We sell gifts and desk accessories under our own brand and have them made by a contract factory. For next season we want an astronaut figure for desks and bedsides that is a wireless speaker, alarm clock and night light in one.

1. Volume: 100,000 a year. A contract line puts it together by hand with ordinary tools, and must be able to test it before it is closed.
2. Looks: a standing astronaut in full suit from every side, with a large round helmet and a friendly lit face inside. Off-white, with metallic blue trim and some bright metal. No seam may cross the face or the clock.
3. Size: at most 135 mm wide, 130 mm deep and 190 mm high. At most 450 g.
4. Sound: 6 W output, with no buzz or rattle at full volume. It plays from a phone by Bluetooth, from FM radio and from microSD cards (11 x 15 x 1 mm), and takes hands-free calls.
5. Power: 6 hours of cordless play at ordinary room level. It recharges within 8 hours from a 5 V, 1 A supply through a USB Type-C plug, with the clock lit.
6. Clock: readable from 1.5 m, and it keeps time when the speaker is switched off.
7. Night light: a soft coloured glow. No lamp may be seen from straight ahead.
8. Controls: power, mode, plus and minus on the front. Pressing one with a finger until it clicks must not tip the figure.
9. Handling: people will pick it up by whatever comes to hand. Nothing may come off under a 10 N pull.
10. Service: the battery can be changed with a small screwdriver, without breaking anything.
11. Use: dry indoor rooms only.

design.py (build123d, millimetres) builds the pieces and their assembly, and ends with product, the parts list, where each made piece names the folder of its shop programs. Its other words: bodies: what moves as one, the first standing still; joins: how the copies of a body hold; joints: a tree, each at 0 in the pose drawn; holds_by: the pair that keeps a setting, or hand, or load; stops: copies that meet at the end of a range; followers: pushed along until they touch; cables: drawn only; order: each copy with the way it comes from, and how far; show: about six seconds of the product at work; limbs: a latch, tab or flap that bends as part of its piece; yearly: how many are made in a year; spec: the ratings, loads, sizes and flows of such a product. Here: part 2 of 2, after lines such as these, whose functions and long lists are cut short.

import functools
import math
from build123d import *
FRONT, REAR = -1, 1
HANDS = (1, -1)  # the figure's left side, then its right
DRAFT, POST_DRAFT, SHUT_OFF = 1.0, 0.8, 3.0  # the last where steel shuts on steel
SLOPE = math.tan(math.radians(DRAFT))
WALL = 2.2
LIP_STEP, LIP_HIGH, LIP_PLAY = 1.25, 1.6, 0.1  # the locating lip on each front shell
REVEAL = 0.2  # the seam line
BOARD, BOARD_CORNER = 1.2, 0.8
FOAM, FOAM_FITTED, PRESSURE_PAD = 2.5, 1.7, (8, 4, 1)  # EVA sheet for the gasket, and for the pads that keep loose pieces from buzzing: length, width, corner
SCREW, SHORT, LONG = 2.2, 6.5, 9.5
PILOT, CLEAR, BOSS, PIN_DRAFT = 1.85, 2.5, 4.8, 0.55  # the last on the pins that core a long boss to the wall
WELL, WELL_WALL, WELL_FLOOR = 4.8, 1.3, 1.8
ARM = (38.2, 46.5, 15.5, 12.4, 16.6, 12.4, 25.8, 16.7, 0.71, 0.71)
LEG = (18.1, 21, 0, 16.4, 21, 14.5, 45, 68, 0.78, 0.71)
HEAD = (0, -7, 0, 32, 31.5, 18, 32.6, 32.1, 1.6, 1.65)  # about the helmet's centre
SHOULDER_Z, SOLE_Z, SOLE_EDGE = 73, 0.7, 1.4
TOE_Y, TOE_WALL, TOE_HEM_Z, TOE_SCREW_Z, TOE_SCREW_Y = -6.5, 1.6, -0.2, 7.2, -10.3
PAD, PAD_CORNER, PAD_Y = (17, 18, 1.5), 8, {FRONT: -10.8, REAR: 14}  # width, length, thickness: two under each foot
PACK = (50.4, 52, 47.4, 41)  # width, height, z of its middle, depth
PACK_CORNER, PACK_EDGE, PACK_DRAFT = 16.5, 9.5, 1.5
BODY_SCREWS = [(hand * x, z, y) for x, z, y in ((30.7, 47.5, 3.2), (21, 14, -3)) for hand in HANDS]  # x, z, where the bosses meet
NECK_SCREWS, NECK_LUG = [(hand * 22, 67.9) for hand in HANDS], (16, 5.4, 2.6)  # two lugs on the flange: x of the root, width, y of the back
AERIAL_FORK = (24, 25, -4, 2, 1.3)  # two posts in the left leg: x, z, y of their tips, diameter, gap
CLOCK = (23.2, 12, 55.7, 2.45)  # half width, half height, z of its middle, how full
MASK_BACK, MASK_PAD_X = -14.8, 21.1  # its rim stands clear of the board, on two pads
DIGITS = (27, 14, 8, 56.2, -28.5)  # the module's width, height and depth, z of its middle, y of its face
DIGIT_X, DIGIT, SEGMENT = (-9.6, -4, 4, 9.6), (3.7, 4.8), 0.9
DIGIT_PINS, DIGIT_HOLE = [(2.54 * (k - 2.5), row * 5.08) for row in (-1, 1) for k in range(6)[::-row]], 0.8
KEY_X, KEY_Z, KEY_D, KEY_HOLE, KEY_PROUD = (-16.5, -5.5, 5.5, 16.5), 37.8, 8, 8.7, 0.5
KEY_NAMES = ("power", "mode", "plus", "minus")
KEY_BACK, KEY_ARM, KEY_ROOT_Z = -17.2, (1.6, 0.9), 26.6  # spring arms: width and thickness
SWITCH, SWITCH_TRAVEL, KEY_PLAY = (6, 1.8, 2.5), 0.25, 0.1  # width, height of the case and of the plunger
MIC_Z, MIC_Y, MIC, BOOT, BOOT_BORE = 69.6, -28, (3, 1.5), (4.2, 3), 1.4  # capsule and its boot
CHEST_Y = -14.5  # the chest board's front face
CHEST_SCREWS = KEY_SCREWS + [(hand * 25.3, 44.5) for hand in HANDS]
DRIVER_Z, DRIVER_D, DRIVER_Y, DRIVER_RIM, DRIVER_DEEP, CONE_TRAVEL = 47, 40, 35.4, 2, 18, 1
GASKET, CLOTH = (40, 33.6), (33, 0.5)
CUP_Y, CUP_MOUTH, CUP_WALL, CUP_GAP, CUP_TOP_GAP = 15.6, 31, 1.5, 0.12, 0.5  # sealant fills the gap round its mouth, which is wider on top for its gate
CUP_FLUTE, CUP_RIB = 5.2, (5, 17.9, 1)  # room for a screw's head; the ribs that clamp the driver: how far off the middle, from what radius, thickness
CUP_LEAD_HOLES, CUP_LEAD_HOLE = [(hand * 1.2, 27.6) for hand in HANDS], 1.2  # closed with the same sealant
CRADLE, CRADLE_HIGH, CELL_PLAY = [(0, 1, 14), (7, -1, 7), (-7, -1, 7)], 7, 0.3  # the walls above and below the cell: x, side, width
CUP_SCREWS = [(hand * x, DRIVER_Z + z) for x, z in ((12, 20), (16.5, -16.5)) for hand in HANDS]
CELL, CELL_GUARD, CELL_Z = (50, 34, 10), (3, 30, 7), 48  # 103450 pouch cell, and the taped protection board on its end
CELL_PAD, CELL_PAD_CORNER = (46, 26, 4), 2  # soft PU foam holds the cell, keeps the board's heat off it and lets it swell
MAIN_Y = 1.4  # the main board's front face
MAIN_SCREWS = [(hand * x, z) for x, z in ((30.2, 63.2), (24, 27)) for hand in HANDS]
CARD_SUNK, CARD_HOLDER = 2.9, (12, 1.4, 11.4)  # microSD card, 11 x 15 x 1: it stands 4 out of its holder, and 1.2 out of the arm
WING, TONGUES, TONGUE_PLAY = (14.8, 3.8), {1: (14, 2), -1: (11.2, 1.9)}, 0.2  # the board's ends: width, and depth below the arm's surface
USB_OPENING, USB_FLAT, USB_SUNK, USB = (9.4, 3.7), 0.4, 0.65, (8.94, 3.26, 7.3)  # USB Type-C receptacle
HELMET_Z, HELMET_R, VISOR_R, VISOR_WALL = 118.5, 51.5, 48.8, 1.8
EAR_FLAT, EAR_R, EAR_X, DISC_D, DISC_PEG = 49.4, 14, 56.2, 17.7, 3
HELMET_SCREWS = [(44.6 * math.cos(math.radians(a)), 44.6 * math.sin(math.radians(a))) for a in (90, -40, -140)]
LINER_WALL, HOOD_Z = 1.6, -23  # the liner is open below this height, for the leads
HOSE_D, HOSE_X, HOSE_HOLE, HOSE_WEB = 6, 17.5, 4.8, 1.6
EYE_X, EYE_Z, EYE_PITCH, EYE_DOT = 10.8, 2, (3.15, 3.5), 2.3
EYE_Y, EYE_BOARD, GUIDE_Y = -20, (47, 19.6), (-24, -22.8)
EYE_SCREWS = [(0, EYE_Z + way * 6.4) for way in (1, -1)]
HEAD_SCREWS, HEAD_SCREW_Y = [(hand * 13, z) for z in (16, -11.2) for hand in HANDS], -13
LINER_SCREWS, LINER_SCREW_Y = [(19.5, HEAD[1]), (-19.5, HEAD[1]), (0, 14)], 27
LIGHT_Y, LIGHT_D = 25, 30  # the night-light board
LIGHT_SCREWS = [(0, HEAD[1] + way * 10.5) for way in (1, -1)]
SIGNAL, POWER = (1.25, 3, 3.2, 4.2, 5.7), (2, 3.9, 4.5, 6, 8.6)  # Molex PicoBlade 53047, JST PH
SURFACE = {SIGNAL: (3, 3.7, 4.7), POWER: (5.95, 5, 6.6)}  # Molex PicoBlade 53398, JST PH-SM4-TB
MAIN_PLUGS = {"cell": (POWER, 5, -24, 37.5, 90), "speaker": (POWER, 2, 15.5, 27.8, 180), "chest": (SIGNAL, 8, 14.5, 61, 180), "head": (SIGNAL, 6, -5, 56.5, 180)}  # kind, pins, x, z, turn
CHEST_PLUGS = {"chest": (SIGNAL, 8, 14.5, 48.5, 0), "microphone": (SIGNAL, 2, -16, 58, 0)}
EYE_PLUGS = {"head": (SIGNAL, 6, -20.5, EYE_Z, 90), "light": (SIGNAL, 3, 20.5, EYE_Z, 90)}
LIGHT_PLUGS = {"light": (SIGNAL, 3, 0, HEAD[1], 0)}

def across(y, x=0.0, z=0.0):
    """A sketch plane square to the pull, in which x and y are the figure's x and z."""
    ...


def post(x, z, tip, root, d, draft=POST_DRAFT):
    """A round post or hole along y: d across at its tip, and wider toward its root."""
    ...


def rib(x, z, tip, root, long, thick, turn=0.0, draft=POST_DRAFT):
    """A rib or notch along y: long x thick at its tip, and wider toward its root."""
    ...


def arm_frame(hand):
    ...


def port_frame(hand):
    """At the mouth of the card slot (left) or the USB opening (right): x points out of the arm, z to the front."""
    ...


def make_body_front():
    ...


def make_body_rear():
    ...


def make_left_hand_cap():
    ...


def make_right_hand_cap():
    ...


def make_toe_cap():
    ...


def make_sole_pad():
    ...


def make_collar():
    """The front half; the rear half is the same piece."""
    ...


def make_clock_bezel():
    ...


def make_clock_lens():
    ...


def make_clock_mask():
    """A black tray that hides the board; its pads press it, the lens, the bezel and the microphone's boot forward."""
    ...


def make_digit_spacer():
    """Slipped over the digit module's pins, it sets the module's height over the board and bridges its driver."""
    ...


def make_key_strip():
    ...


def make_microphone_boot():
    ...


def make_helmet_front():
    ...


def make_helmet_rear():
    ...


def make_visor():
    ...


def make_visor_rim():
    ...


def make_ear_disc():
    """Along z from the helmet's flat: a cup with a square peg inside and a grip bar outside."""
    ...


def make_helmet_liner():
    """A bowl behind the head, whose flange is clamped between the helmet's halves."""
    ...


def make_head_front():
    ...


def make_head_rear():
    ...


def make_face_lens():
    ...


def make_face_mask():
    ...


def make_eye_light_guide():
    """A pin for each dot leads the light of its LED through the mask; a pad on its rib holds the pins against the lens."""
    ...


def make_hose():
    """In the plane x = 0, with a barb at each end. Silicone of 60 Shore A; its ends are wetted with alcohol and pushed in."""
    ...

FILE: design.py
def cup_body(wall=0.0):
    """The backpack's inside, from the cup's mouth forward, with a flute for each screw; less a wall all round."""
    inset = WALL + CUP_GAP + CUP_MOUTH * math.tan(math.radians(PACK_DRAFT))
    low, high = PACK[2] - PACK[1] / 2 + inset, SHOULDER_Z - WALL - CUP_TOP_GAP - CUP_MOUTH * SLOPE
    with BuildPart() as body:
        with BuildSketch(across(CUP_MOUTH, 0, (low + high) / 2)):
            RectangleRounded(PACK[0] - 2 * (inset + wall), high - low - 2 * wall, PACK_CORNER - inset - wall)
        extrude(amount=CUP_MOUTH - CUP_Y - wall, taper=DRAFT)
        for x, z in CUP_SCREWS:
            with BuildSketch(across(CUP_MOUTH - CUP_WALL + 1.5 * wall)):
                SlotCenterPoint((x * 1.2, DRIVER_Z + (z - DRIVER_Z) * 1.2), (x, z), CUP_FLUTE + 2 * wall)
            extrude(amount=CUP_MOUTH - CUP_Y + 1, taper=-DRAFT, mode=Mode.SUBTRACT)
    return body.part


def make_speaker_cup():
    """Closes the backpack behind the driver to a sealed box, clamps the driver's rim with eight ribs, and carries the cell."""
    aside, inner, thick = CUP_RIB
    with BuildPart() as cup:
        add(cup_body())
        add(cup_body(CUP_WALL), mode=Mode.SUBTRACT)
        for turn in range(0, 360, 90):
            for way in (1, -1):
                middle = Vector(inner + 1.8, way * aside).rotate(Axis.Z, turn)
                add(rib(middle.X, DRIVER_Z + middle.Y, DRIVER_Y - DRIVER_RIM, CUP_Y + 1, 3.6, thick, turn, DRAFT / 2))
                web = Vector(inner + 3.4, way * aside).rotate(Axis.Z, turn)
                add(rib(web.X, DRIVER_Z + web.Y, CUP_MOUTH - 0.3, CUP_Y + 1, 2, thick, turn, DRAFT / 2) & cup_body(CUP_WALL / 2))
        add([rib(x, CELL_Z + way * (CELL[1] / 2 + CELL_PLAY + CUP_WALL / 2), CUP_Y - CRADLE_HIGH, CUP_Y + 0.5, wide, CUP_WALL - 0.2) for x, way, wide in CRADLE])
        add([post(x, z, CUP_MOUTH - CUP_WALL - 1, CUP_MOUTH, CLEAR, 0) for x, z in CUP_SCREWS], mode=Mode.SUBTRACT)
        add([post(x, z, CUP_Y, CUP_Y + CUP_WALL + 1, CUP_LEAD_HOLE, 0) for x, z in CUP_LEAD_HOLES], mode=Mode.SUBTRACT)
    return cup.part


def make_speaker_gasket():
    with BuildPart() as gasket:
        with BuildSketch():
            Circle(GASKET[0] / 2)
            Circle(GASKET[1] / 2, mode=Mode.SUBTRACT)
        extrude(amount=FOAM)
    return gasket.part


def make_pressure_pad():
    with BuildPart() as pad:
        with BuildSketch():
            RectangleRounded(*PRESSURE_PAD)
        extrude(amount=FOAM)
    return pad.part


def make_dust_cloth():
    with BuildPart() as cloth:
        with BuildSketch():
            Circle(CLOTH[0] / 2)
        extrude(amount=CLOTH[1])
    return cloth.part


def make_cell_pad():
    with BuildPart() as pad:
        with BuildSketch():
            RectangleRounded(*CELL_PAD[:2], CELL_PAD_CORNER)
        extrude(amount=CELL_PAD[2])
    return pad.part


def make_speaker_frame():
    """Rim, surround, basket, magnet and terminals; the rim's face is z = 0."""
    r = DRIVER_D / 2
    with BuildPart() as frame:
        with BuildSketch(Plane.XZ):
            with BuildLine():
                Polyline((16.8, -1.4), (16.8, 0), (r, 0), (r, -DRIVER_RIM), (18.1, -DRIVER_RIM), (13, -9.5), (14.5, -9.5), (14.5, -16.5), (13, -DRIVER_DEEP), (0, -DRIVER_DEEP),
                         (0, -9.5), (6.55, -9.5), (6.55, -14), (7.25, -14), (7.25, -9.5), (12.3, -9.5), (17.4, -1.9), (16.4, -1.9))
                ThreePointArc((16.4, -1.9), (15.4, -0.7), (14.5, -1.9))
                Line((14.5, -1.9), (14.1, -1.9))
                ThreePointArc((14.1, -1.9), (15.4, -0.3), (16.8, -1.4))
            make_face()
        revolve(axis=Axis.Z)
        with BuildSketch(Plane.XY.offset(-3.5)):
            with PolarLocations(15, 4, 45):
                RectangleRounded(5, 10, 1.5)
        extrude(amount=-4.5, mode=Mode.SUBTRACT)
        with Locations((0, 15.5, -6.5)):
            Box(9, 2.6, 1)
    return frame.part


def make_speaker_cone():
    """Cone, dust cap and voice coil."""
    with BuildPart() as cone:
        with BuildSketch(Plane.XZ):
            with BuildLine():
                Polyline((6.9, -6), (14, -1.5), (14, -2), (7.1, -6.4), (7.1, -14 + CONE_TRAVEL), (6.7, -14 + CONE_TRAVEL), (6.7, -6.4))
                ThreePointArc((6.7, -6.4), (3.5, -4.8), (0, -4.3))
                Line((0, -4.3), (0, -3.9))
                ThreePointArc((0, -3.9), (3.6, -4.4), (6.9, -6))
            make_face()
        revolve(axis=Axis.Z)
    return cone.part


def make_cell():
    """The protection board lies on its -x end, where the leads leave."""
    with BuildPart() as cell:
        with Locations((CELL_GUARD[0] / 2, 0)):
            Box(*CELL, align=(Align.CENTER, Align.CENTER, Align.MIN))
        fillet(cell.edges().filter_by(Axis.X), 4)
        fillet(cell.faces().sort_by(Axis.X)[-1].edges(), 1.5)
        with Locations((-CELL[0] / 2, 0, CELL[2] / 2)):
            Box(*CELL_GUARD)
    return cell.part


def make_microphone():
    with BuildPart() as capsule:
        Cylinder(MIC[0] / 2, MIC[1], align=(Align.CENTER, Align.CENTER, Align.MIN))
        chamfer(capsule.edges().filter_by(GeomType.CIRCLE), 0.2)
    return capsule.part


def make_screw(length):
    """Pan head, cross recess, for plastics."""
    with BuildPart() as screw:
        with BuildSketch(Plane.XZ):
            Polygon((0, -length), (0.2, -length), (SCREW / 2, 1.75 - length), (SCREW / 2, 0), (2.1, 0), (2.1, 1.05), (1.4, 1.8), (0, 1.8), align=None)
        revolve(axis=Axis.Z)
        with BuildSketch(Plane.XY.offset(1.8)):
            Rectangle(2.2, 0.5)
            Rectangle(0.5, 2.2)
        extrude(amount=-1, mode=Mode.SUBTRACT)
    return screw.part


def make_switch_case():
    wide, high, top = SWITCH
    with BuildPart() as case:
        Box(wide, wide, high, align=(Align.CENTER, Align.CENTER, Align.MIN))
        with GridLocations(wide + 1.2, 4.5, 2, 2):
            Box(1.6, 0.7, 0.3, align=(Align.CENTER, Align.CENTER, Align.MIN))
        with BuildSketch(Plane.XZ):
            Polygon((0, 1 - SWITCH_TRAVEL), (2.2, 1 - SWITCH_TRAVEL), (2.2, 1.5), (1.7, 1.5), (1.7, high), (0, high), align=None)
        revolve(axis=Axis.Z, mode=Mode.SUBTRACT)
    return case.part


def make_switch_plunger():
    with BuildPart() as plunger:
        with BuildSketch(Plane.XZ):
            Polygon((0, 1), (2.15, 1), (2.15, 1.5), (1.65, 1.5), (1.65, SWITCH[2]), (0, SWITCH[2]), align=None)
        revolve(axis=Axis.Z)
    return plunger.part


def make_digit_segments():
    """The diffusing fill of the digit module; its face is z = 0."""
    wide, high = DIGIT
    with BuildPart() as fill:
        with BuildSketch():
            with Locations(*[(x, 0) for x in DIGIT_X]):
                with GridLocations(0, high, 1, 3):
                    SlotOverall(wide - 0.7, SEGMENT)
                with GridLocations(wide, high, 2, 2):
                    SlotOverall(high - 0.7, SEGMENT, rotation=90)
            with GridLocations(0, 2.3, 1, 2):
                Circle(0.5)
        extrude(amount=-1)
        with Locations((0, 0, -1.5)):
            Box(DIGITS[0] - 2, DIGITS[1] - 2, 1)
    return fill.part


def make_digit_case():
    wide, high, deep, z, y = DIGITS
    with BuildPart() as case:
        Box(wide, high, deep, align=(Align.CENTER, Align.CENTER, Align.MAX))
        add(make_digit_segments(), mode=Mode.SUBTRACT)
        with BuildSketch(Plane.XY.offset(-deep)):
            with Locations(*DIGIT_PINS):
                Circle(0.3)
        extrude(amount=y + deep - CHEST_Y - BOARD - 0.8)
    return case.part


def make_usb_socket():
    """USB Type-C receptacle: its mouth is x = 0, and it lies on z = 0."""
    wide, high, deep = USB
    with BuildPart() as socket:
        with BuildSketch(Plane.YZ):
            with Locations((0, high / 2)):
                RectangleRounded(wide, high, 1.55)
        extrude(amount=-deep)
        with BuildSketch(Plane.YZ):
            with Locations((0, high / 2)):
                RectangleRounded(8.34, 2.56, 1.25)
                Rectangle(6.69, 0.7, mode=Mode.SUBTRACT)
        extrude(amount=-6.2, mode=Mode.SUBTRACT)
    return socket.part


def make_card_holder():
    """Push-pull microSD holder: its mouth is x = 0, and it lies on z = 0."""
    wide, high, deep = CARD_HOLDER
    with BuildPart() as holder:
        Box(deep, wide, high, align=(Align.MAX, Align.CENTER, Align.MIN))
        with Locations((0, 0, 0.35)):
            Box(deep - 0.4, 11.2, 0.85, align=(Align.MAX, Align.CENTER, Align.MIN), mode=Mode.SUBTRACT)
        chamfer(holder.faces().sort_by(Axis.X)[-1].inner_wires()[0].edges(), 0.15)
    return holder.part


def plug_outline(kind, pins, tight=0.0):
    """What a plug fills of its socket, with the rib that keys it."""
    pitch, over, deep = kind[:3]
    with BuildSketch() as outline:
        Rectangle(pitch * (pins - 1) + over - 1 + tight, deep - 1.3 + tight)
        with Locations((0, deep / 2 - 0.5)):
            Rectangle(1, 1)
    return outline.sketch


def make_socket(kind, pins, surface=False):
    over, deep, high = SURFACE[kind] if surface else kind[1:4]
    with BuildPart() as socket:
        Box(kind[0] * (pins - 1) + over, deep, high, align=(Align.CENTER, Align.CENTER, Align.MIN))
        extrude(Plane.XY.offset(1.2) * plug_outline(kind, pins), high, mode=Mode.SUBTRACT)
    return socket.part


def make_plug(kind, pins):
    pitch, over, deep, high, top = kind
    with BuildPart() as plug:
        extrude(Plane.XY.offset(1.2) * plug_outline(kind, pins, 0.04), top - 1.2)
        with Locations((0, 0, top)):
            Box(pitch * (pins - 1) + over, deep - 1.3, 0.7, align=(Align.CENTER, Align.CENTER, Align.MAX))
    return plug.part


def on_port(hand, depth, along):
    """x and z of a point so deep below the card slot (left) or the USB opening (right), and so far up along it."""
    point = port_frame(hand).from_local_coords((-depth, hand * along, 0))
    return point.X, point.Z


def both_hands(half):
    return half + [(-x, z) for x, z in reversed(half)]


def wing(hand):
    (wide, deep), (narrow, shallow) = WING, TONGUES[hand]
    tongue = [(shallow, -narrow / 2), (shallow, narrow / 2), (deep, narrow / 2)]
    end = [(17, -narrow / 2), *tongue] if hand > 0 else [(17, -wide / 2), (deep, -wide / 2), (deep, -narrow / 2), *tongue, (deep, wide / 2)]
    return [(hand * x, z) for x, z in ((10, 21), (12, 24), (27.8, 24), (27.8, 41), (32.5, 42))] + [on_port(hand, *point) for point in end] + [(hand * x, z) for x, z in ((33, 66.6), (27, 66.6), (25, 64.7))]


# The boards' outlines and holes, in the figure's x and z
MAIN_OUTLINE = wing(1) + wing(-1)[::-1]
MAIN_HOLES = [(x, z, CLEAR) for x, z in MAIN_SCREWS] + [(x, z, BOSS + 0.6) for x, z, y in BODY_SCREWS[:2]]
CHEST_OUTLINE = both_hands([(10, 20.8), (23, 32), (28.3, 41), (28.3, 46), (25, 49.3), (25, 63), (21, 67)])
CHEST_HOLES = [(x, z, CLEAR) for x, z in CHEST_SCREWS]
EYE_OUTLINE = both_hands([(EYE_BOARD[0] / 2 + i, EYE_Z + way * (EYE_BOARD[1] / 2 + j)) for way, i, j in ((-1, -4, 0), (-1, 0, -4), (1, 0, -4), (1, -4, 0))])
EYE_HOLES = [(x, z, CLEAR) for x, z in EYE_SCREWS]
LIGHT_OUTLINE = [(LIGHT_D / 2 * math.cos(a) / math.cos(math.pi / 8), HEAD[1] + LIGHT_D / 2 * math.sin(a) / math.cos(math.pi / 8)) for a in [(k + 0.5) * math.pi / 4 for k in range(8)]]
LIGHT_HOLES = [(x, z, CLEAR) for x, z in LIGHT_SCREWS]


def board_face(outline):
    with BuildSketch() as face:
        Polygon(*outline, align=None)
        fillet(face.vertices(), BOARD_CORNER)
    return face.sketch


def board(outline, holes):
    with BuildPart() as blank:
        with BuildSketch():
            add(board_face(outline))
            for x, y, d in holes:
                with Locations((x, y)):
                    Circle(d / 2, mode=Mode.SUBTRACT)
        extrude(amount=BOARD)
    return blank.part


def make_main_board():
    return board(MAIN_OUTLINE, MAIN_HOLES)


def make_chest_board():
    return board(CHEST_OUTLINE, CHEST_HOLES + [(x, DIGITS[3] + z, DIGIT_HOLE) for x, z in DIGIT_PINS])


def make_eye_board():
    return board(EYE_OUTLINE, EYE_HOLES)


def make_light_board():
    return board(LIGHT_OUTLINE, LIGHT_HOLES)


def facing(side, x, y, z, turn=0):
    """A place whose z axis points to the front or to the rear."""
    return Location(Plane((x, y, z), x_dir=(math.cos(math.radians(turn)), 0, math.sin(math.radians(turn))), z_dir=(0, side, 0)))


# Every socket: its board, kind, pins and place
SOCKETS = [(name, kind, pins, facing(side, x, y, z + lift, turn)) for name, plugs, side, y, lift in (
    ("Main board", MAIN_PLUGS, FRONT, MAIN_Y, 0), ("Chest board", CHEST_PLUGS, REAR, CHEST_Y + BOARD, 0),
    ("Eye board", EYE_PLUGS, REAR, EYE_Y + BOARD, HELMET_Z), ("Light board", LIGHT_PLUGS, FRONT, LIGHT_Y, HELMET_Z)) for kind, pins, x, z, turn in plugs.values()]


def plugged(make, kind, pins, *more):
    shape = make(kind, pins, *more)
    return [place * shape for board_name, k, n, place in SOCKETS if (k, n) == (kind, pins)]


if __name__ == "__main__":
    helmet, driver = Location((0, 0, HELMET_Z)), facing(REAR, 0, DRIVER_Y, DRIVER_Z)
    toe_cap, collar, disc, pad, case, plunger = make_toe_cap(), make_collar(), make_ear_disc(), make_sole_pad(), make_switch_case(), make_switch_plunger()
    short, long, foam = make_screw(SHORT), make_screw(LONG), make_pressure_pad()
    assembly = Compound(children=[
        make_body_front(),  # Body front-1
        make_body_rear(),  # Body rear-1
        arm_frame(1) * make_left_hand_cap(),  # Left hand cap-1
        arm_frame(-1) * make_right_hand_cap(),  # Right hand cap-1
        *[Location((hand * LEG[0], 0, 0)) * toe_cap for hand in HANDS],  # Toe cap
        *[Location((hand * LEG[0], PAD_Y[side], 0)) * pad for side in (FRONT, REAR) for hand in HANDS],  # Sole pad
        *[Location((0, 0, 0), (0, 0, turn)) * collar for turn in (0, 180)],  # Collar
        make_clock_bezel(),  # Clock bezel-1
        make_clock_lens(),  # Clock lens-1
        make_clock_mask(),  # Clock mask-1
        make_key_strip(),  # Key strip-1
        facing(REAR, 0, MIC_Y, MIC_Z) * make_microphone_boot(),  # Microphone boot-1
        facing(REAR, 0, MIC_Y + 1, MIC_Z) * make_microphone(),  # Microphone-1
        facing(FRONT, 0, CHEST_Y + BOARD, 0) * make_chest_board(),  # Chest board-1
        facing(FRONT, 0, CHEST_Y, DIGITS[3]) * make_digit_spacer(),  # Digit spacer-1
        facing(FRONT, 0, DIGITS[4], DIGITS[3]) * make_digit_case(),  # Digit case-1
        facing(FRONT, 0, DIGITS[4], DIGITS[3]) * make_digit_segments(),  # Digit segments-1
        *[facing(FRONT, x, CHEST_Y, KEY_Z) * case for x in KEY_X],  # Switch case
        *[facing(FRONT, x, CHEST_Y, KEY_Z) * plunger for x in KEY_X],  # Switch plunger
        facing(FRONT, 0, PACK[3] - WALL, DRIVER_Z) * make_dust_cloth(),  # Dust cloth-1
        facing(FRONT, 0, DRIVER_Y + FOAM_FITTED, DRIVER_Z) * make_speaker_gasket(),  # Speaker gasket-1
        driver * make_speaker_frame(),  # Speaker frame-1
        driver * make_speaker_cone(),  # Speaker cone-1
        make_speaker_cup(),  # Speaker cup-1
        facing(FRONT, 0, CUP_Y, CELL_Z) * make_cell(),  # Cell-1
        facing(FRONT, 0, MAIN_Y + BOARD + CELL_PAD[2], CELL_Z) * make_cell_pad(),  # Cell pad-1
        facing(FRONT, 0, MAIN_Y + BOARD, 0) * make_main_board(),  # Main board-1
        Location(port_frame(1)) * Location((-CARD_SUNK, 0, -MAIN_Y)) * make_card_holder(),  # Card holder-1
        Location(port_frame(-1)) * Location((-USB_SUNK, 0, -MAIN_Y)) * make_usb_socket(),  # USB socket-1
        helmet * make_helmet_front(),  # Helmet front-1
        helmet * make_helmet_rear(),  # Helmet rear-1
        helmet * make_helmet_liner(),  # Helmet liner-1
        helmet * make_visor(),  # Visor-1
        helmet * make_visor_rim(),  # Visor rim-1
        *[Location(Plane((hand * EAR_FLAT, 0, HELMET_Z), x_dir=(0, 1, 0) if hand > 0 else (0, 0, 1), z_dir=(hand, 0, 0))) * disc for hand in HANDS],  # Ear disc
        helmet * make_head_front(),  # Head front-1
        helmet * make_head_rear(),  # Head rear-1
        helmet * make_face_lens(),  # Face lens-1
        helmet * make_face_mask(),  # Face mask-1
        helmet * make_eye_light_guide(),  # Eye light guide-1
        facing(FRONT, 0, EYE_Y + BOARD, HELMET_Z) * make_eye_board(),  # Eye board-1
        facing(FRONT, 0, LIGHT_Y + BOARD, HELMET_Z) * make_light_board(),  # Light board-1
        *[place * foam for place in [facing(FRONT, hand * MASK_PAD_X, CHEST_Y, CLOCK[2], 90) for hand in HANDS] + [facing(FRONT, 0, EYE_Y, HELMET_Z + EYE_Z)]],  # Pressure pad
        Location((HOSE_X, 0, 0)) * make_hose(),  # Hose-1
        *plugged(make_socket, POWER, 5, True),  # Cell socket
        *plugged(make_plug, POWER, 5),  # Cell plug
        *plugged(make_socket, POWER, 2, True),  # Speaker socket
        *plugged(make_plug, POWER, 2),  # Speaker plug
        plugged(make_socket, SIGNAL, 8, True)[0],  # Chest socket-1
        plugged(make_socket, SIGNAL, 8)[1],  # Chest board socket-1
        *plugged(make_plug, SIGNAL, 8),  # Chest plug
        plugged(make_socket, SIGNAL, 6, True)[0],  # Head socket-1
        plugged(make_socket, SIGNAL, 6)[1],  # Eye board socket-1
        *plugged(make_plug, SIGNAL, 6),  # Head plug
        *plugged(make_socket, SIGNAL, 3),  # Light socket
        *plugged(make_plug, SIGNAL, 3),  # Light plug
        *plugged(make_socket, SIGNAL, 2),  # Microphone socket
        *plugged(make_plug, SIGNAL, 2),  # Microphone plug
        *[facing(REAR, x, y + WELL_FLOOR, z) * long for x, z, y in BODY_SCREWS],  # Body screw
        *[facing(FRONT, x, REVEAL, z) * long for x, z in NECK_SCREWS],  # Neck screw
        *[facing(REAR, x, LIP_HIGH + LINER_WALL + WELL_FLOOR, HELMET_Z + z) * long for x, z in HELMET_SCREWS],  # Helmet screw
        *[facing(REAR, x, HEAD_SCREW_Y + WELL_FLOOR, HELMET_Z + z) * long for x, z in HEAD_SCREWS],  # Head screw
        *[facing(REAR, x, LINER_SCREW_Y + WELL_FLOOR, HELMET_Z + z) * long for x, z in LINER_SCREWS],  # Liner screw

        *[facing(REAR, hand * LEG[0], TOE_SCREW_Y, TOE_SCREW_Z) * long for hand in HANDS],  # Toe screw
        *[facing(FRONT, x, CUP_MOUTH - CUP_WALL, z) * short for x, z in CUP_SCREWS],  # Cup screw
        *[facing(FRONT, x, MAIN_Y, z) * short for x, z in MAIN_SCREWS],  # Main board screw
        *[facing(REAR, x, CHEST_Y + BOARD, z) * short for x, z in CHEST_SCREWS],  # Chest board screw
        *[facing(REAR, x, EYE_Y + BOARD, HELMET_Z + z) * short for x, z in EYE_SCREWS],  # Eye board screw
        *[facing(FRONT, x, LIGHT_Y, HELMET_Z + z) * short for x, z in LIGHT_SCREWS],  # Light board screw
    ])

WHITE, BLUE, BLACK, SMOKED = "#cfcdc6 plastic", "#3f6698 paint", "#0a0a0a plastic", "#505050 clear"
WIRE, POWER_WIRE = 0.7, 1.1  # 30 and 24 AWG
TO_FRONT, TO_REAR = [0, FRONT, 0], [0, REAR, 0]


def made(name, material, finish):
    return {name: {"folder": name.lower().replace(" ", "_"), "material": material, "finish": finish}}


def copies(name, count):
    return [f"{name}-{k + 1}" for k in range(count)]


def put(names, way=None, travel=0):
    names = [name if name[0] == "@" or name[-1].isdigit() else name + "-1" for name in ([names] if isinstance(names, str) else names)]
    return {"put": names, **({"from": list(way), "travel": travel} if way else {})}


def wire_end(socket, pin, out=0.0):
    """Where a wire leaves its plug, or a point so far out from there."""
    board_name, kind, pins, place = SOCKETS[socket]
    return [round(v, 2) for v in (place * Location(((pin - (pins - 1) / 2) * kind[0], 0, kind[4] + out))).position]


def wire(d, colour, start, start_way, between, end, end_way):
    return {"d": d, "finish": colour + " plastic", "through": [["frame", list(start), start_way], *[["frame", list(point)] for point in between], ["frame", list(end), end_way]]}


def bundled(points, pin):
    """The points of a lead's middle, shifted to where this wire lies in the bundle."""
    return [(x + 0.85 * (pin % 3 - 1), y + 0.85 * (pin // 3 - 0.5), z) for x, y, z in points]


def side_by_side(loop, place):
    """The points of a flat lead's middle, shifted by so many steps from wire to wire."""
    return [[round(k + place * step, 2) for k, step in zip(point, steps)] for point, steps in loop]


def cell_exit(pin):
    return -(CELL[0] + CELL_GUARD[0]) / 2, CUP_Y - CELL[2] / 2 - 2.2, MAIN_PLUGS["cell"][3] + 1.3 * (pin - 2)


CELL_SOCKET, SPEAKER_SOCKET, CHEST_OUT, HEAD_OUT, CHEST_IN, MIC_SOCKET, HEAD_IN, LIGHT_OUT, LIGHT_IN = range(len(SOCKETS))
UNDER_BOARD = [(-4, 5, 19.5), (-4, 3.5, 12), (-4, -1.5, 7.5), (-4, -7, 11), (-2, -10.2, 18), (0, -11, 24.2)]  # the speaker lead's loop in the left leg: x from its pin, y and z
CELL_LOOP = [((-30.8, 5.5, 37.6), (-0.7, -0.8, 1.3)), ((-30.1, -2, 34.8), (-0.2, -1.3, 0.6)), ((-25.2, -3.8, 27.4), (-0.7, -1.3, 1.6)), ((-17.9, -5.2, 26.7), (-0.4, -0.8, 2)),
             ((-15.8, -10.7, 31.2), (-0.4, -0.1, 2.2)), ((-21.5, -11.7, 36.2), (-0.1, -0.1, 1.9))]  # round the main board's side and under the cell's socket
MIC_LOOP = [((0.4, -19.7, 68.8), (0.4, -0.1, 0.9)), ((-1.7, -13, 67.9), (-0.9, 1.4, 0.6)), ((-4.6, -11.9, 67.7), (0.6, 0.7, 0.6)), ((-14.4, -11, 67.5), (0, 1.1, -0.1)),
            ((-22.1, -6.2, 66.7), (0.7, 1.6, 0.2)), ((-23, -2.3, 64.2), (1, 0, 0.7)), ((-20.1, -1.3, 60), (0.8, 0.6, 0.1))]  # over the chest board's edge and behind it
CHEST_FOLD = [(4, 51), (-12, 51), (-14.8, 48.2), (-12, 45.4), (2, 45.4), (4.8, 42.6), (2, 39.8), (-12, 39.8), (-14.8, 37), (-12, 34.2), (4, 34.2)]  # x and z, between the two boards
FORK_X, FORK_Z = AERIAL_FORK[:2]
AERIAL = [(16, -9, 35), (FORK_X - 1.5, -7, 31), (FORK_X, -6, FORK_Z), (27, -4.5, 18), (27.5, -4.5, 13), (27.5, -7, 10.3), (27.3, -9.7, 13), (26.5, -10.5, 18),
          (FORK_X, -10, FORK_Z), (FORK_X - 1.5, -10, 33)]  # the chest lead's eighth wire, for FM, lies in the left leg's front half and is held in the fork
LIGHT_COIL = [(22, 1, 121), (17, 9, 122), (0, 11, 123), (-17, 10, 123), (-22, 6, 124), (-17, 2, 126), (0, -2, 126), (11, -3, 123), (12, -1, 117), (5, 2, 113)]  # inside the head
COLOURS = ("red", "black", "yellow", "white", "green", "blue", "orange", "grey")
# Each lead's series, and the socket and board at each of its plugs
LEADS = {"Cell": ("JST PH 5-pin", [("Cell socket-1", "Main board")]), "Speaker": ("JST PH 2-pin", [("Speaker socket-1", "Main board")]),
         "Chest": ("Molex PicoBlade 8-pin", [("Chest socket-1", "Main board"), ("Chest board socket-1", "Chest board")]),
         "Head": ("Molex PicoBlade 6-pin", [("Head socket-1", "Main board"), ("Eye board socket-1", "Eye board")]),
         "Light": ("Molex PicoBlade 3-pin", [("Light socket-1", "Eye board"), ("Light socket-2", "Light board")]), "Microphone": ("Molex PicoBlade 2-pin", [("Microphone socket-1", "Chest board")])}
DRIVER_NAME, SWITCH_NAME, DIGITS_NAME = "loudspeaker driver 40 mm 4 ohm 6 W", "tact switch 6 x 6 x 2.5, 1.0 N", "four-digit white LED display module, common cathode"
KEY_TURN = round(math.degrees((KEY_PLAY + SWITCH_TRAVEL) / (KEY_Z - KEY_ROOT_Z)), 2)

product = {
    "name": "Astronaut desk speaker with clock",
    "yearly": 100000,
    "pieces": {
        **made("Body front", "ABS", WHITE), **made("Body rear", "ABS", WHITE),
        **made("Left hand cap", "ABS", BLUE), **made("Right hand cap", "ABS", BLUE), **made("Toe cap", "ABS", BLUE), **made("Collar", "ABS", BLUE),
        **made("Sole pad", "rubber", "#77777a rubber"), **made("Hose", "silicone", "#3c3c3c rubber"),
        **made("Clock bezel", "ABS", "chrome"), **made("Clock lens", "PC", SMOKED), **made("Clock mask", "ABS", BLACK), **made("Key strip", "ABS", "#456c9c plastic"),
        **made("Microphone boot", "silicone", "black rubber"), **made("Speaker cup", "ABS", BLACK), **made("Digit spacer", "ABS", BLACK),
        **made("Speaker gasket", "foam", "black foam"), **made("Cell pad", "foam", "black foam"), **made("Pressure pad", "foam", "black foam"), **made("Dust cloth", "fabric", "black fabric"),
        **made("Helmet front", "ABS", WHITE), **made("Helmet rear", "ABS", WHITE), **made("Helmet liner", "ABS", WHITE),
        **made("Visor", "PC", "#98968e clear"), **made("Visor rim", "ABS", BLUE), **made("Ear disc", "ABS", "chrome"),
        **made("Head front", "ABS", WHITE), **made("Head rear", "ABS", WHITE), **made("Face lens", "PC", SMOKED), **made("Face mask", "ABS", BLACK),
        **made("Eye light guide", "PC", "#14ccff plastic"),
        **made("Main board", "FR4", "black"), **made("Chest board", "FR4", "green"), **made("Eye board", "FR4", "green"), **made("Light board", "FR4", "white"),
        "Speaker frame": {"bought": DRIVER_NAME, "material": "steel", "finish": "zinc steel", "grams": 52},
        "Speaker cone": {"bought": DRIVER_NAME, "material": "card", "finish": "black", "grams": 1.5},
        "Cell": {"bought": "protected lithium pouch cell 103450 3.7 V 1.8 Ah, 2C, with thermistor", "finish": "aluminium", "grams": 38},
        "Microphone": {"bought": "electret microphone capsule 3 x 1.5", "finish": "aluminium", "grams": 0.1},
        "Digit case": {"bought": DIGITS_NAME, "finish": BLACK, "grams": 3},
        "Digit segments": {"bought": DIGITS_NAME, "finish": "#fffbe0 plastic", "grams": 0.5},
        "Switch case": {"bought": SWITCH_NAME, "finish": "steel", "grams": 0.15},
        "Switch plunger": {"bought": SWITCH_NAME, "finish": BLACK, "grams": 0.03},
        "USB socket": {"bought": "USB Type-C receptacle, 16 pins", "finish": "steel", "grams": 0.8},
        "Card holder": {"bought": "microSD card holder Molex 104031", "finish": "steel", "grams": 0.4},
        **{f"{lead} plug": {"bought": f"{series} plug", "finish": "#f0ead8 plastic", "grams": 0.2} for lead, (series, ends) in LEADS.items()},
        **{socket[:-2]: {"bought": f"{series} socket" + (", surface mount" if name == "Main board" else ""), "finish": "#f0ead8 plastic", "grams": 0.2} for series, ends in LEADS.values() for socket, name in ends},
        **{f"{name} screw": {"bought": f"TAPPING {SCREW}x{LONG}"} for name in ("Body", "Neck", "Helmet", "Head", "Liner", "Toe")},
        **{f"{name} screw": {"bought": f"TAPPING {SCREW}x{SHORT}"} for name in ("Cup", "Main board", "Chest board", "Eye board", "Light board")},
    },
    "bodies": {"frame": [], "cone": ["Speaker cone-1"], **{f"{name} plunger": [f"Switch plunger-{k + 1}"] for k, name in enumerate(KEY_NAMES)}},
    "joins": [
        ["Visor rim-1", "Helmet front-1", "glue"], ["Face lens-1", "Face mask-1", "glue"], ["Dust cloth-1", "Body rear-1", "glue"], ["Cell pad-1", "Main board-1", "glue"],
        ["Speaker gasket-1", "Body rear-1", "glue"], ["Visor-1", "Helmet front-1", "glue"],  # visor, lens, cloth, foam and rubber are self-adhesive or taped
        *[[pad, name + "-1", "glue"] for pad, name in zip(copies("Pressure pad", 3), ("Chest board", "Chest board", "Eye board"))],
        *[[pad, name + "-1", "glue"] for pad, name in zip(copies("Sole pad", 4), ("Body front", "Body front", "Body rear", "Body rear"))],
        *[[disc, "Visor rim-1", "glue"] for disc in copies("Ear disc", 2)],
        *[[cap, "Body front-1", "glue"] for cap in ("Left hand cap-1", "Right hand cap-1")],  # on their front halves alone, so that four screws open the body
        ["Collar-1", "Helmet front-1", "glue"], ["Collar-2", "Helmet rear-1", "glue"],
        ["Speaker cup-1", "Body rear-1", "glue"],  # sealant closes the speaker's box round the cup's mouth and its leads
        ["Hose-1", "Body rear-1", "snap"], ["Hose-1", "Helmet rear-1", "snap"],
        ["Microphone-1", "Microphone boot-1", "press"], ["Microphone boot-1", "Body front-1", "press"],
        *[[part, "Chest board-1", "solder"] for part in ["Digit case-1", *copies("Switch case", 4)]],
        ["USB socket-1", "Main board-1", "solder"], ["Card holder-1", "Main board-1", "solder"],
        # The plugs hold by their friction locks and pull out again
        *[join for lead, (series, ends) in LEADS.items() for k, (socket, name) in enumerate(ends, 1) for join in ([socket, name + "-1", "solder"], [f"{lead} plug-{k}", socket, "press"])],
    ],
    "joints": [
        {"name": "cone", "type": "slide", "on": "frame", "moves": "cone", "at": [0, DRIVER_Y - 12, DRIVER_Z], "axis": TO_REAR, "range": [-CONE_TRAVEL, CONE_TRAVEL], "holds_by": ["Speaker cone-1", "Speaker frame-1"]},
        *[{"name": f"{name} switch", "type": "slide", "on": "frame", "moves": f"{name} plunger", "at": [x, CHEST_Y - SWITCH[1], KEY_Z], "axis": TO_REAR, "range": [0, SWITCH_TRAVEL]} for name, x in zip(KEY_NAMES, KEY_X)],
    ],
    # Each key slides in its hole while its cranked arm bends and twists, until the switch bottoms
    "limbs": [{"name": f"{name} key", "of": "Key strip-1", "box": [[x - 5.4, -37, KEY_ROOT_Z + 2], [x + 5.4, KEY_BACK + 0.5, KEY_Z + 5]], "at": [x, KEY_BACK - KEY_ARM[1] / 2, KEY_ROOT_Z], "axis": [-1, 0, 0], "range": [0, KEY_TURN]}
              for name, x in zip(KEY_NAMES, KEY_X)],
    "followers": [{"joint": f"{name} switch", "between": [f"Switch plunger-{k + 1}", f"{name} key"], "toward": -1} for k, name in enumerate(KEY_NAMES)],
    "stops": [{"joint": f"{name} switch", "at": at, "between": [f"Switch plunger-{k + 1}", f"Switch case-{k + 1}"]} for k, name in enumerate(KEY_NAMES) for at in (0, SWITCH_TRAVEL)],
    # Rails: VBUS, 5 V and 0.8 A, from the USB socket: 0.5 A to the TP4056 charger, the rest through a diode to VSYS, so that the charge ends while the clock is lit.
    # VBAT, 3.7 V, from the protected cell by two contacts a pole (4 A) and a 3.5 A fuse: 2.5 A at a steady 6 W, 4.7 A at its crests.
    # 7.5 V, 0.9 A and 1.8 A at the crests, from VBAT by the TPS61089 (6.9 A switch limit, 10 A coil) to the amplifier; both are off unless sound plays.
    # VSYS, 0.4 A behind a 1 A fuse, from USB or else from the cell by a MOSFET: the Bluetooth chip and the PCF8563 clock, which are all that stays on when the power key switches off.
    # VLED, 0.3 A, VSYS behind a load switch that closes softly: digits, eyes and night light. 3.3 V, 0.1 A, from an ME6211 that goes off with it: card, bus pull-ups and the microphone's bias.
    # Speaker: NS4110B bridge, speaker lead. Digits and keys: TM1650, chest lead. Microphone: the Bluetooth chip's input, microphone lead and chest lead.
    # Eyes: STP16CP05, head lead. Night light: four WS2812B, head lead and light lead. There is no motor and no stop button.
    # The chest lead and the light lead are 125 and 135 long and folded, so that they are plugged with the shells lying side by side.
    # The leads of cell, speaker and microphone are 53, 75 and 54 long: each has a loop, so that its plug lifts clear of its socket.
    # The choice of chips, and the Bluetooth chip's pin numbers, are assumed
    "cables": [
        *[wire(POWER_WIRE, colour, cell_exit(pin), [-1, 0, 0], side_by_side(CELL_LOOP, pin - 2), wire_end(CELL_SOCKET, pin), TO_REAR) for pin, colour in enumerate(("red", "red", "white", "black", "black"))],
        *[wire(POWER_WIRE, colour, (side, DRIVER_Y - 6.5, DRIVER_Z - 16.8), [0, -0.8, -0.6], [(side, 22.5, z), (side, CUP_Y + 3, z), (side, CUP_Y - 1.5, z), (side + 3, 8.5, 24.5), *[(x + aside, y, k) for aside, y, k in UNDER_BOARD]], wire_end(SPEAKER_SOCKET, pin), TO_REAR)
          for pin, (colour, (side, z)) in enumerate(zip(("red", "black"), CUP_LEAD_HOLES)) for x in [wire_end(SPEAKER_SOCKET, pin)[0]]],
        *[wire(WIRE, COLOURS[pin], wire_end(CHEST_OUT, pin), TO_FRONT, [(wire_end(CHEST_OUT, pin)[0], -7.5, 57.5), *[(k, -5.6 - 0.75 * pin, z) for k, z in CHEST_FOLD], *(AERIAL if pin == 7 else []), (x, -7, 39.5), (x, -4.6, 45.5)], wire_end(CHEST_IN, pin), TO_FRONT)
          for pin in range(8) for x in [wire_end(CHEST_IN, pin)[0]]],
        *[wire(WIRE, COLOURS[pin], wire_end(HEAD_OUT, pin), TO_FRONT, [(wire_end(HEAD_OUT, pin)[0], -8.5, 60), *bundled([(-5, -4, 68), (-5, -1, 79), (-5, -1, 100), (-8, -1, 114)], pin), wire_end(HEAD_IN, pin, 8)], wire_end(HEAD_IN, pin), TO_FRONT) for pin in range(6)],
        *[wire(WIRE, COLOURS[pin], wire_end(LIGHT_OUT, pin), TO_REAR, [wire_end(LIGHT_OUT, pin, 5), *[(x, y, z + pin) for x, y, z in LIGHT_COIL], wire_end(LIGHT_IN, pin, 9)], wire_end(LIGHT_IN, pin), TO_REAR) for pin in range(3)],
        *[wire(WIRE, COLOURS[pin], (side, MIC_Y + 1 + MIC[1], MIC_Z), TO_REAR, side_by_side(MIC_LOOP, side), wire_end(MIC_SOCKET, pin), TO_FRONT) for pin, side in enumerate((-0.5, 0.5))],
    ],
    "order": [
        {"group": "eye board", "steps": [put("Eye board"), put(["Eye board socket", "Light socket-1"], TO_REAR, 10), put("Pressure pad-3", TO_FRONT, 10)]},
        {"group": "light board", "steps": [put("Light board"), put("Light socket-2", TO_FRONT, 10)]},
        {"group": "chest board", "steps": [put("Chest board"), *[put([f"Switch case-{k}", f"Switch plunger-{k}"], TO_FRONT, 10) for k in range(1, 5)], put("Digit spacer", TO_FRONT, 10),
                                           put(["Digit case", "Digit segments"], TO_FRONT, 10), put(["Chest board socket", "Microphone socket"], TO_REAR, 10), put(copies("Pressure pad", 2), TO_FRONT, 10)]},
        {"group": "main board", "steps": [put("Main board"), put(["USB socket", "Card holder", "Cell socket", "Speaker socket", "Chest socket", "Head socket"], TO_FRONT, 10), put("Cell pad", TO_REAR, 10)]},
        {"group": "head", "steps": [put("Face mask"), put("Face lens", TO_FRONT, 25), put("Eye light guide", TO_REAR, 30), put("@eye board", TO_REAR, 30), put(copies("Eye board screw", 2), TO_REAR, 25),
                                    put(["Head plug-2", "Light plug-1"], TO_REAR, 10), put("Head front", TO_REAR, 40), put("Head rear", TO_REAR, 30), put(copies("Head screw", 4), TO_REAR, 45)]},
        {"group": "liner", "steps": [put("Helmet liner"), put("@light board", TO_FRONT, 35), put(copies("Light board screw", 2), TO_FRONT, 40), put("Light plug-2", TO_FRONT, 10),
                                     put("@head", TO_FRONT, 35), put(copies("Liner screw", 3), TO_REAR, 20)]},
        {"group": "helmet", "steps": [put("Helmet front"), put("Visor", TO_FRONT, 40), put("Visor rim", TO_FRONT, 70), put("@liner", TO_REAR, 50), put("Helmet rear", TO_REAR, 40), put(copies("Helmet screw", 3), TO_REAR, 60),
                                      put("Ear disc-1", (1, 0, 0), 15), put("Ear disc-2", (-1, 0, 0), 15), put("Collar-1", TO_FRONT, 55), put("Collar-2", TO_REAR, 55)]},
        {"group": "microphone", "steps": [put("Microphone boot"), put("Microphone", TO_REAR, 5)]},
        {"group": "front", "steps": [put("Body front"), put(copies("Toe cap", 2), TO_FRONT, 30), put(copies("Toe screw", 2), TO_REAR, 30), put("Clock bezel", TO_REAR, 45), put("Clock lens", TO_REAR, 45), put("@microphone", TO_REAR, 40),
                                     put("Clock mask", TO_REAR, 45), put("Key strip", TO_REAR, 45), put("@chest board", TO_REAR, 40), put(copies("Chest board screw", 4), TO_REAR, 30),
                                     put(["Chest plug-2", "Microphone plug"], TO_REAR, 10)]},
        put("Body rear"), put("Dust cloth", TO_FRONT, 50), put("Speaker gasket", TO_FRONT, 50), put(["Speaker frame", "Speaker cone"], TO_FRONT, 50), put("Speaker cup", TO_FRONT, 45), put(copies("Cup screw", 4), TO_FRONT, 45),
        put("Cell", TO_FRONT, 25), put("@main board", TO_FRONT, 20), put(copies("Main board screw", 4), TO_FRONT, 20),
        # The helmet and the body's front slide home along the draft of the shoulders
        put("@helmet", (0, FRONT, round(SLOPE, 4)), 70), put(copies("Neck screw", 2), TO_FRONT, 50), *[put(f"{lead} plug", TO_FRONT, 10) for lead in ("Speaker", "Head", "Chest", "Cell")],
        put("@front", (0, FRONT, -round(SLOPE, 4)), 60), put(copies("Body screw", 4), TO_REAR, 50),
        *[put(cap, (round(hand * math.sin(math.radians(ARM[2])), 4), 0, -round(math.cos(math.radians(ARM[2])), 4)), 20) for hand, cap in zip(HANDS, ("Left hand cap", "Right hand cap"))],
        put("Hose", TO_REAR, 25), put(copies("Sole pad", 4), (0, 0, -1), 5),
    ],
    "show": [
        {"move": {"power key": KEY_TURN}, "seconds": 0.6}, {"light": True, "seconds": 0.6}, {"move": {"power key": 0}, "seconds": 0.3},
        *[{"move": {f"{name} key": turn, "cone": way * CONE_TRAVEL}, "seconds": 0.4} for name in ("mode", "plus", "plus", "minus") for turn, way in ((KEY_TURN, 1), (0, -1))],
        *[{"move": {"cone": way * CONE_TRAVEL}, "seconds": 0.25} for way in (1, -1, 1, -1, 0)],
    ],
    "spec": {"size": [120, None, 170], "grams": 405, "volts": 3.7, "watts": 6, "run_hours": 6},
}
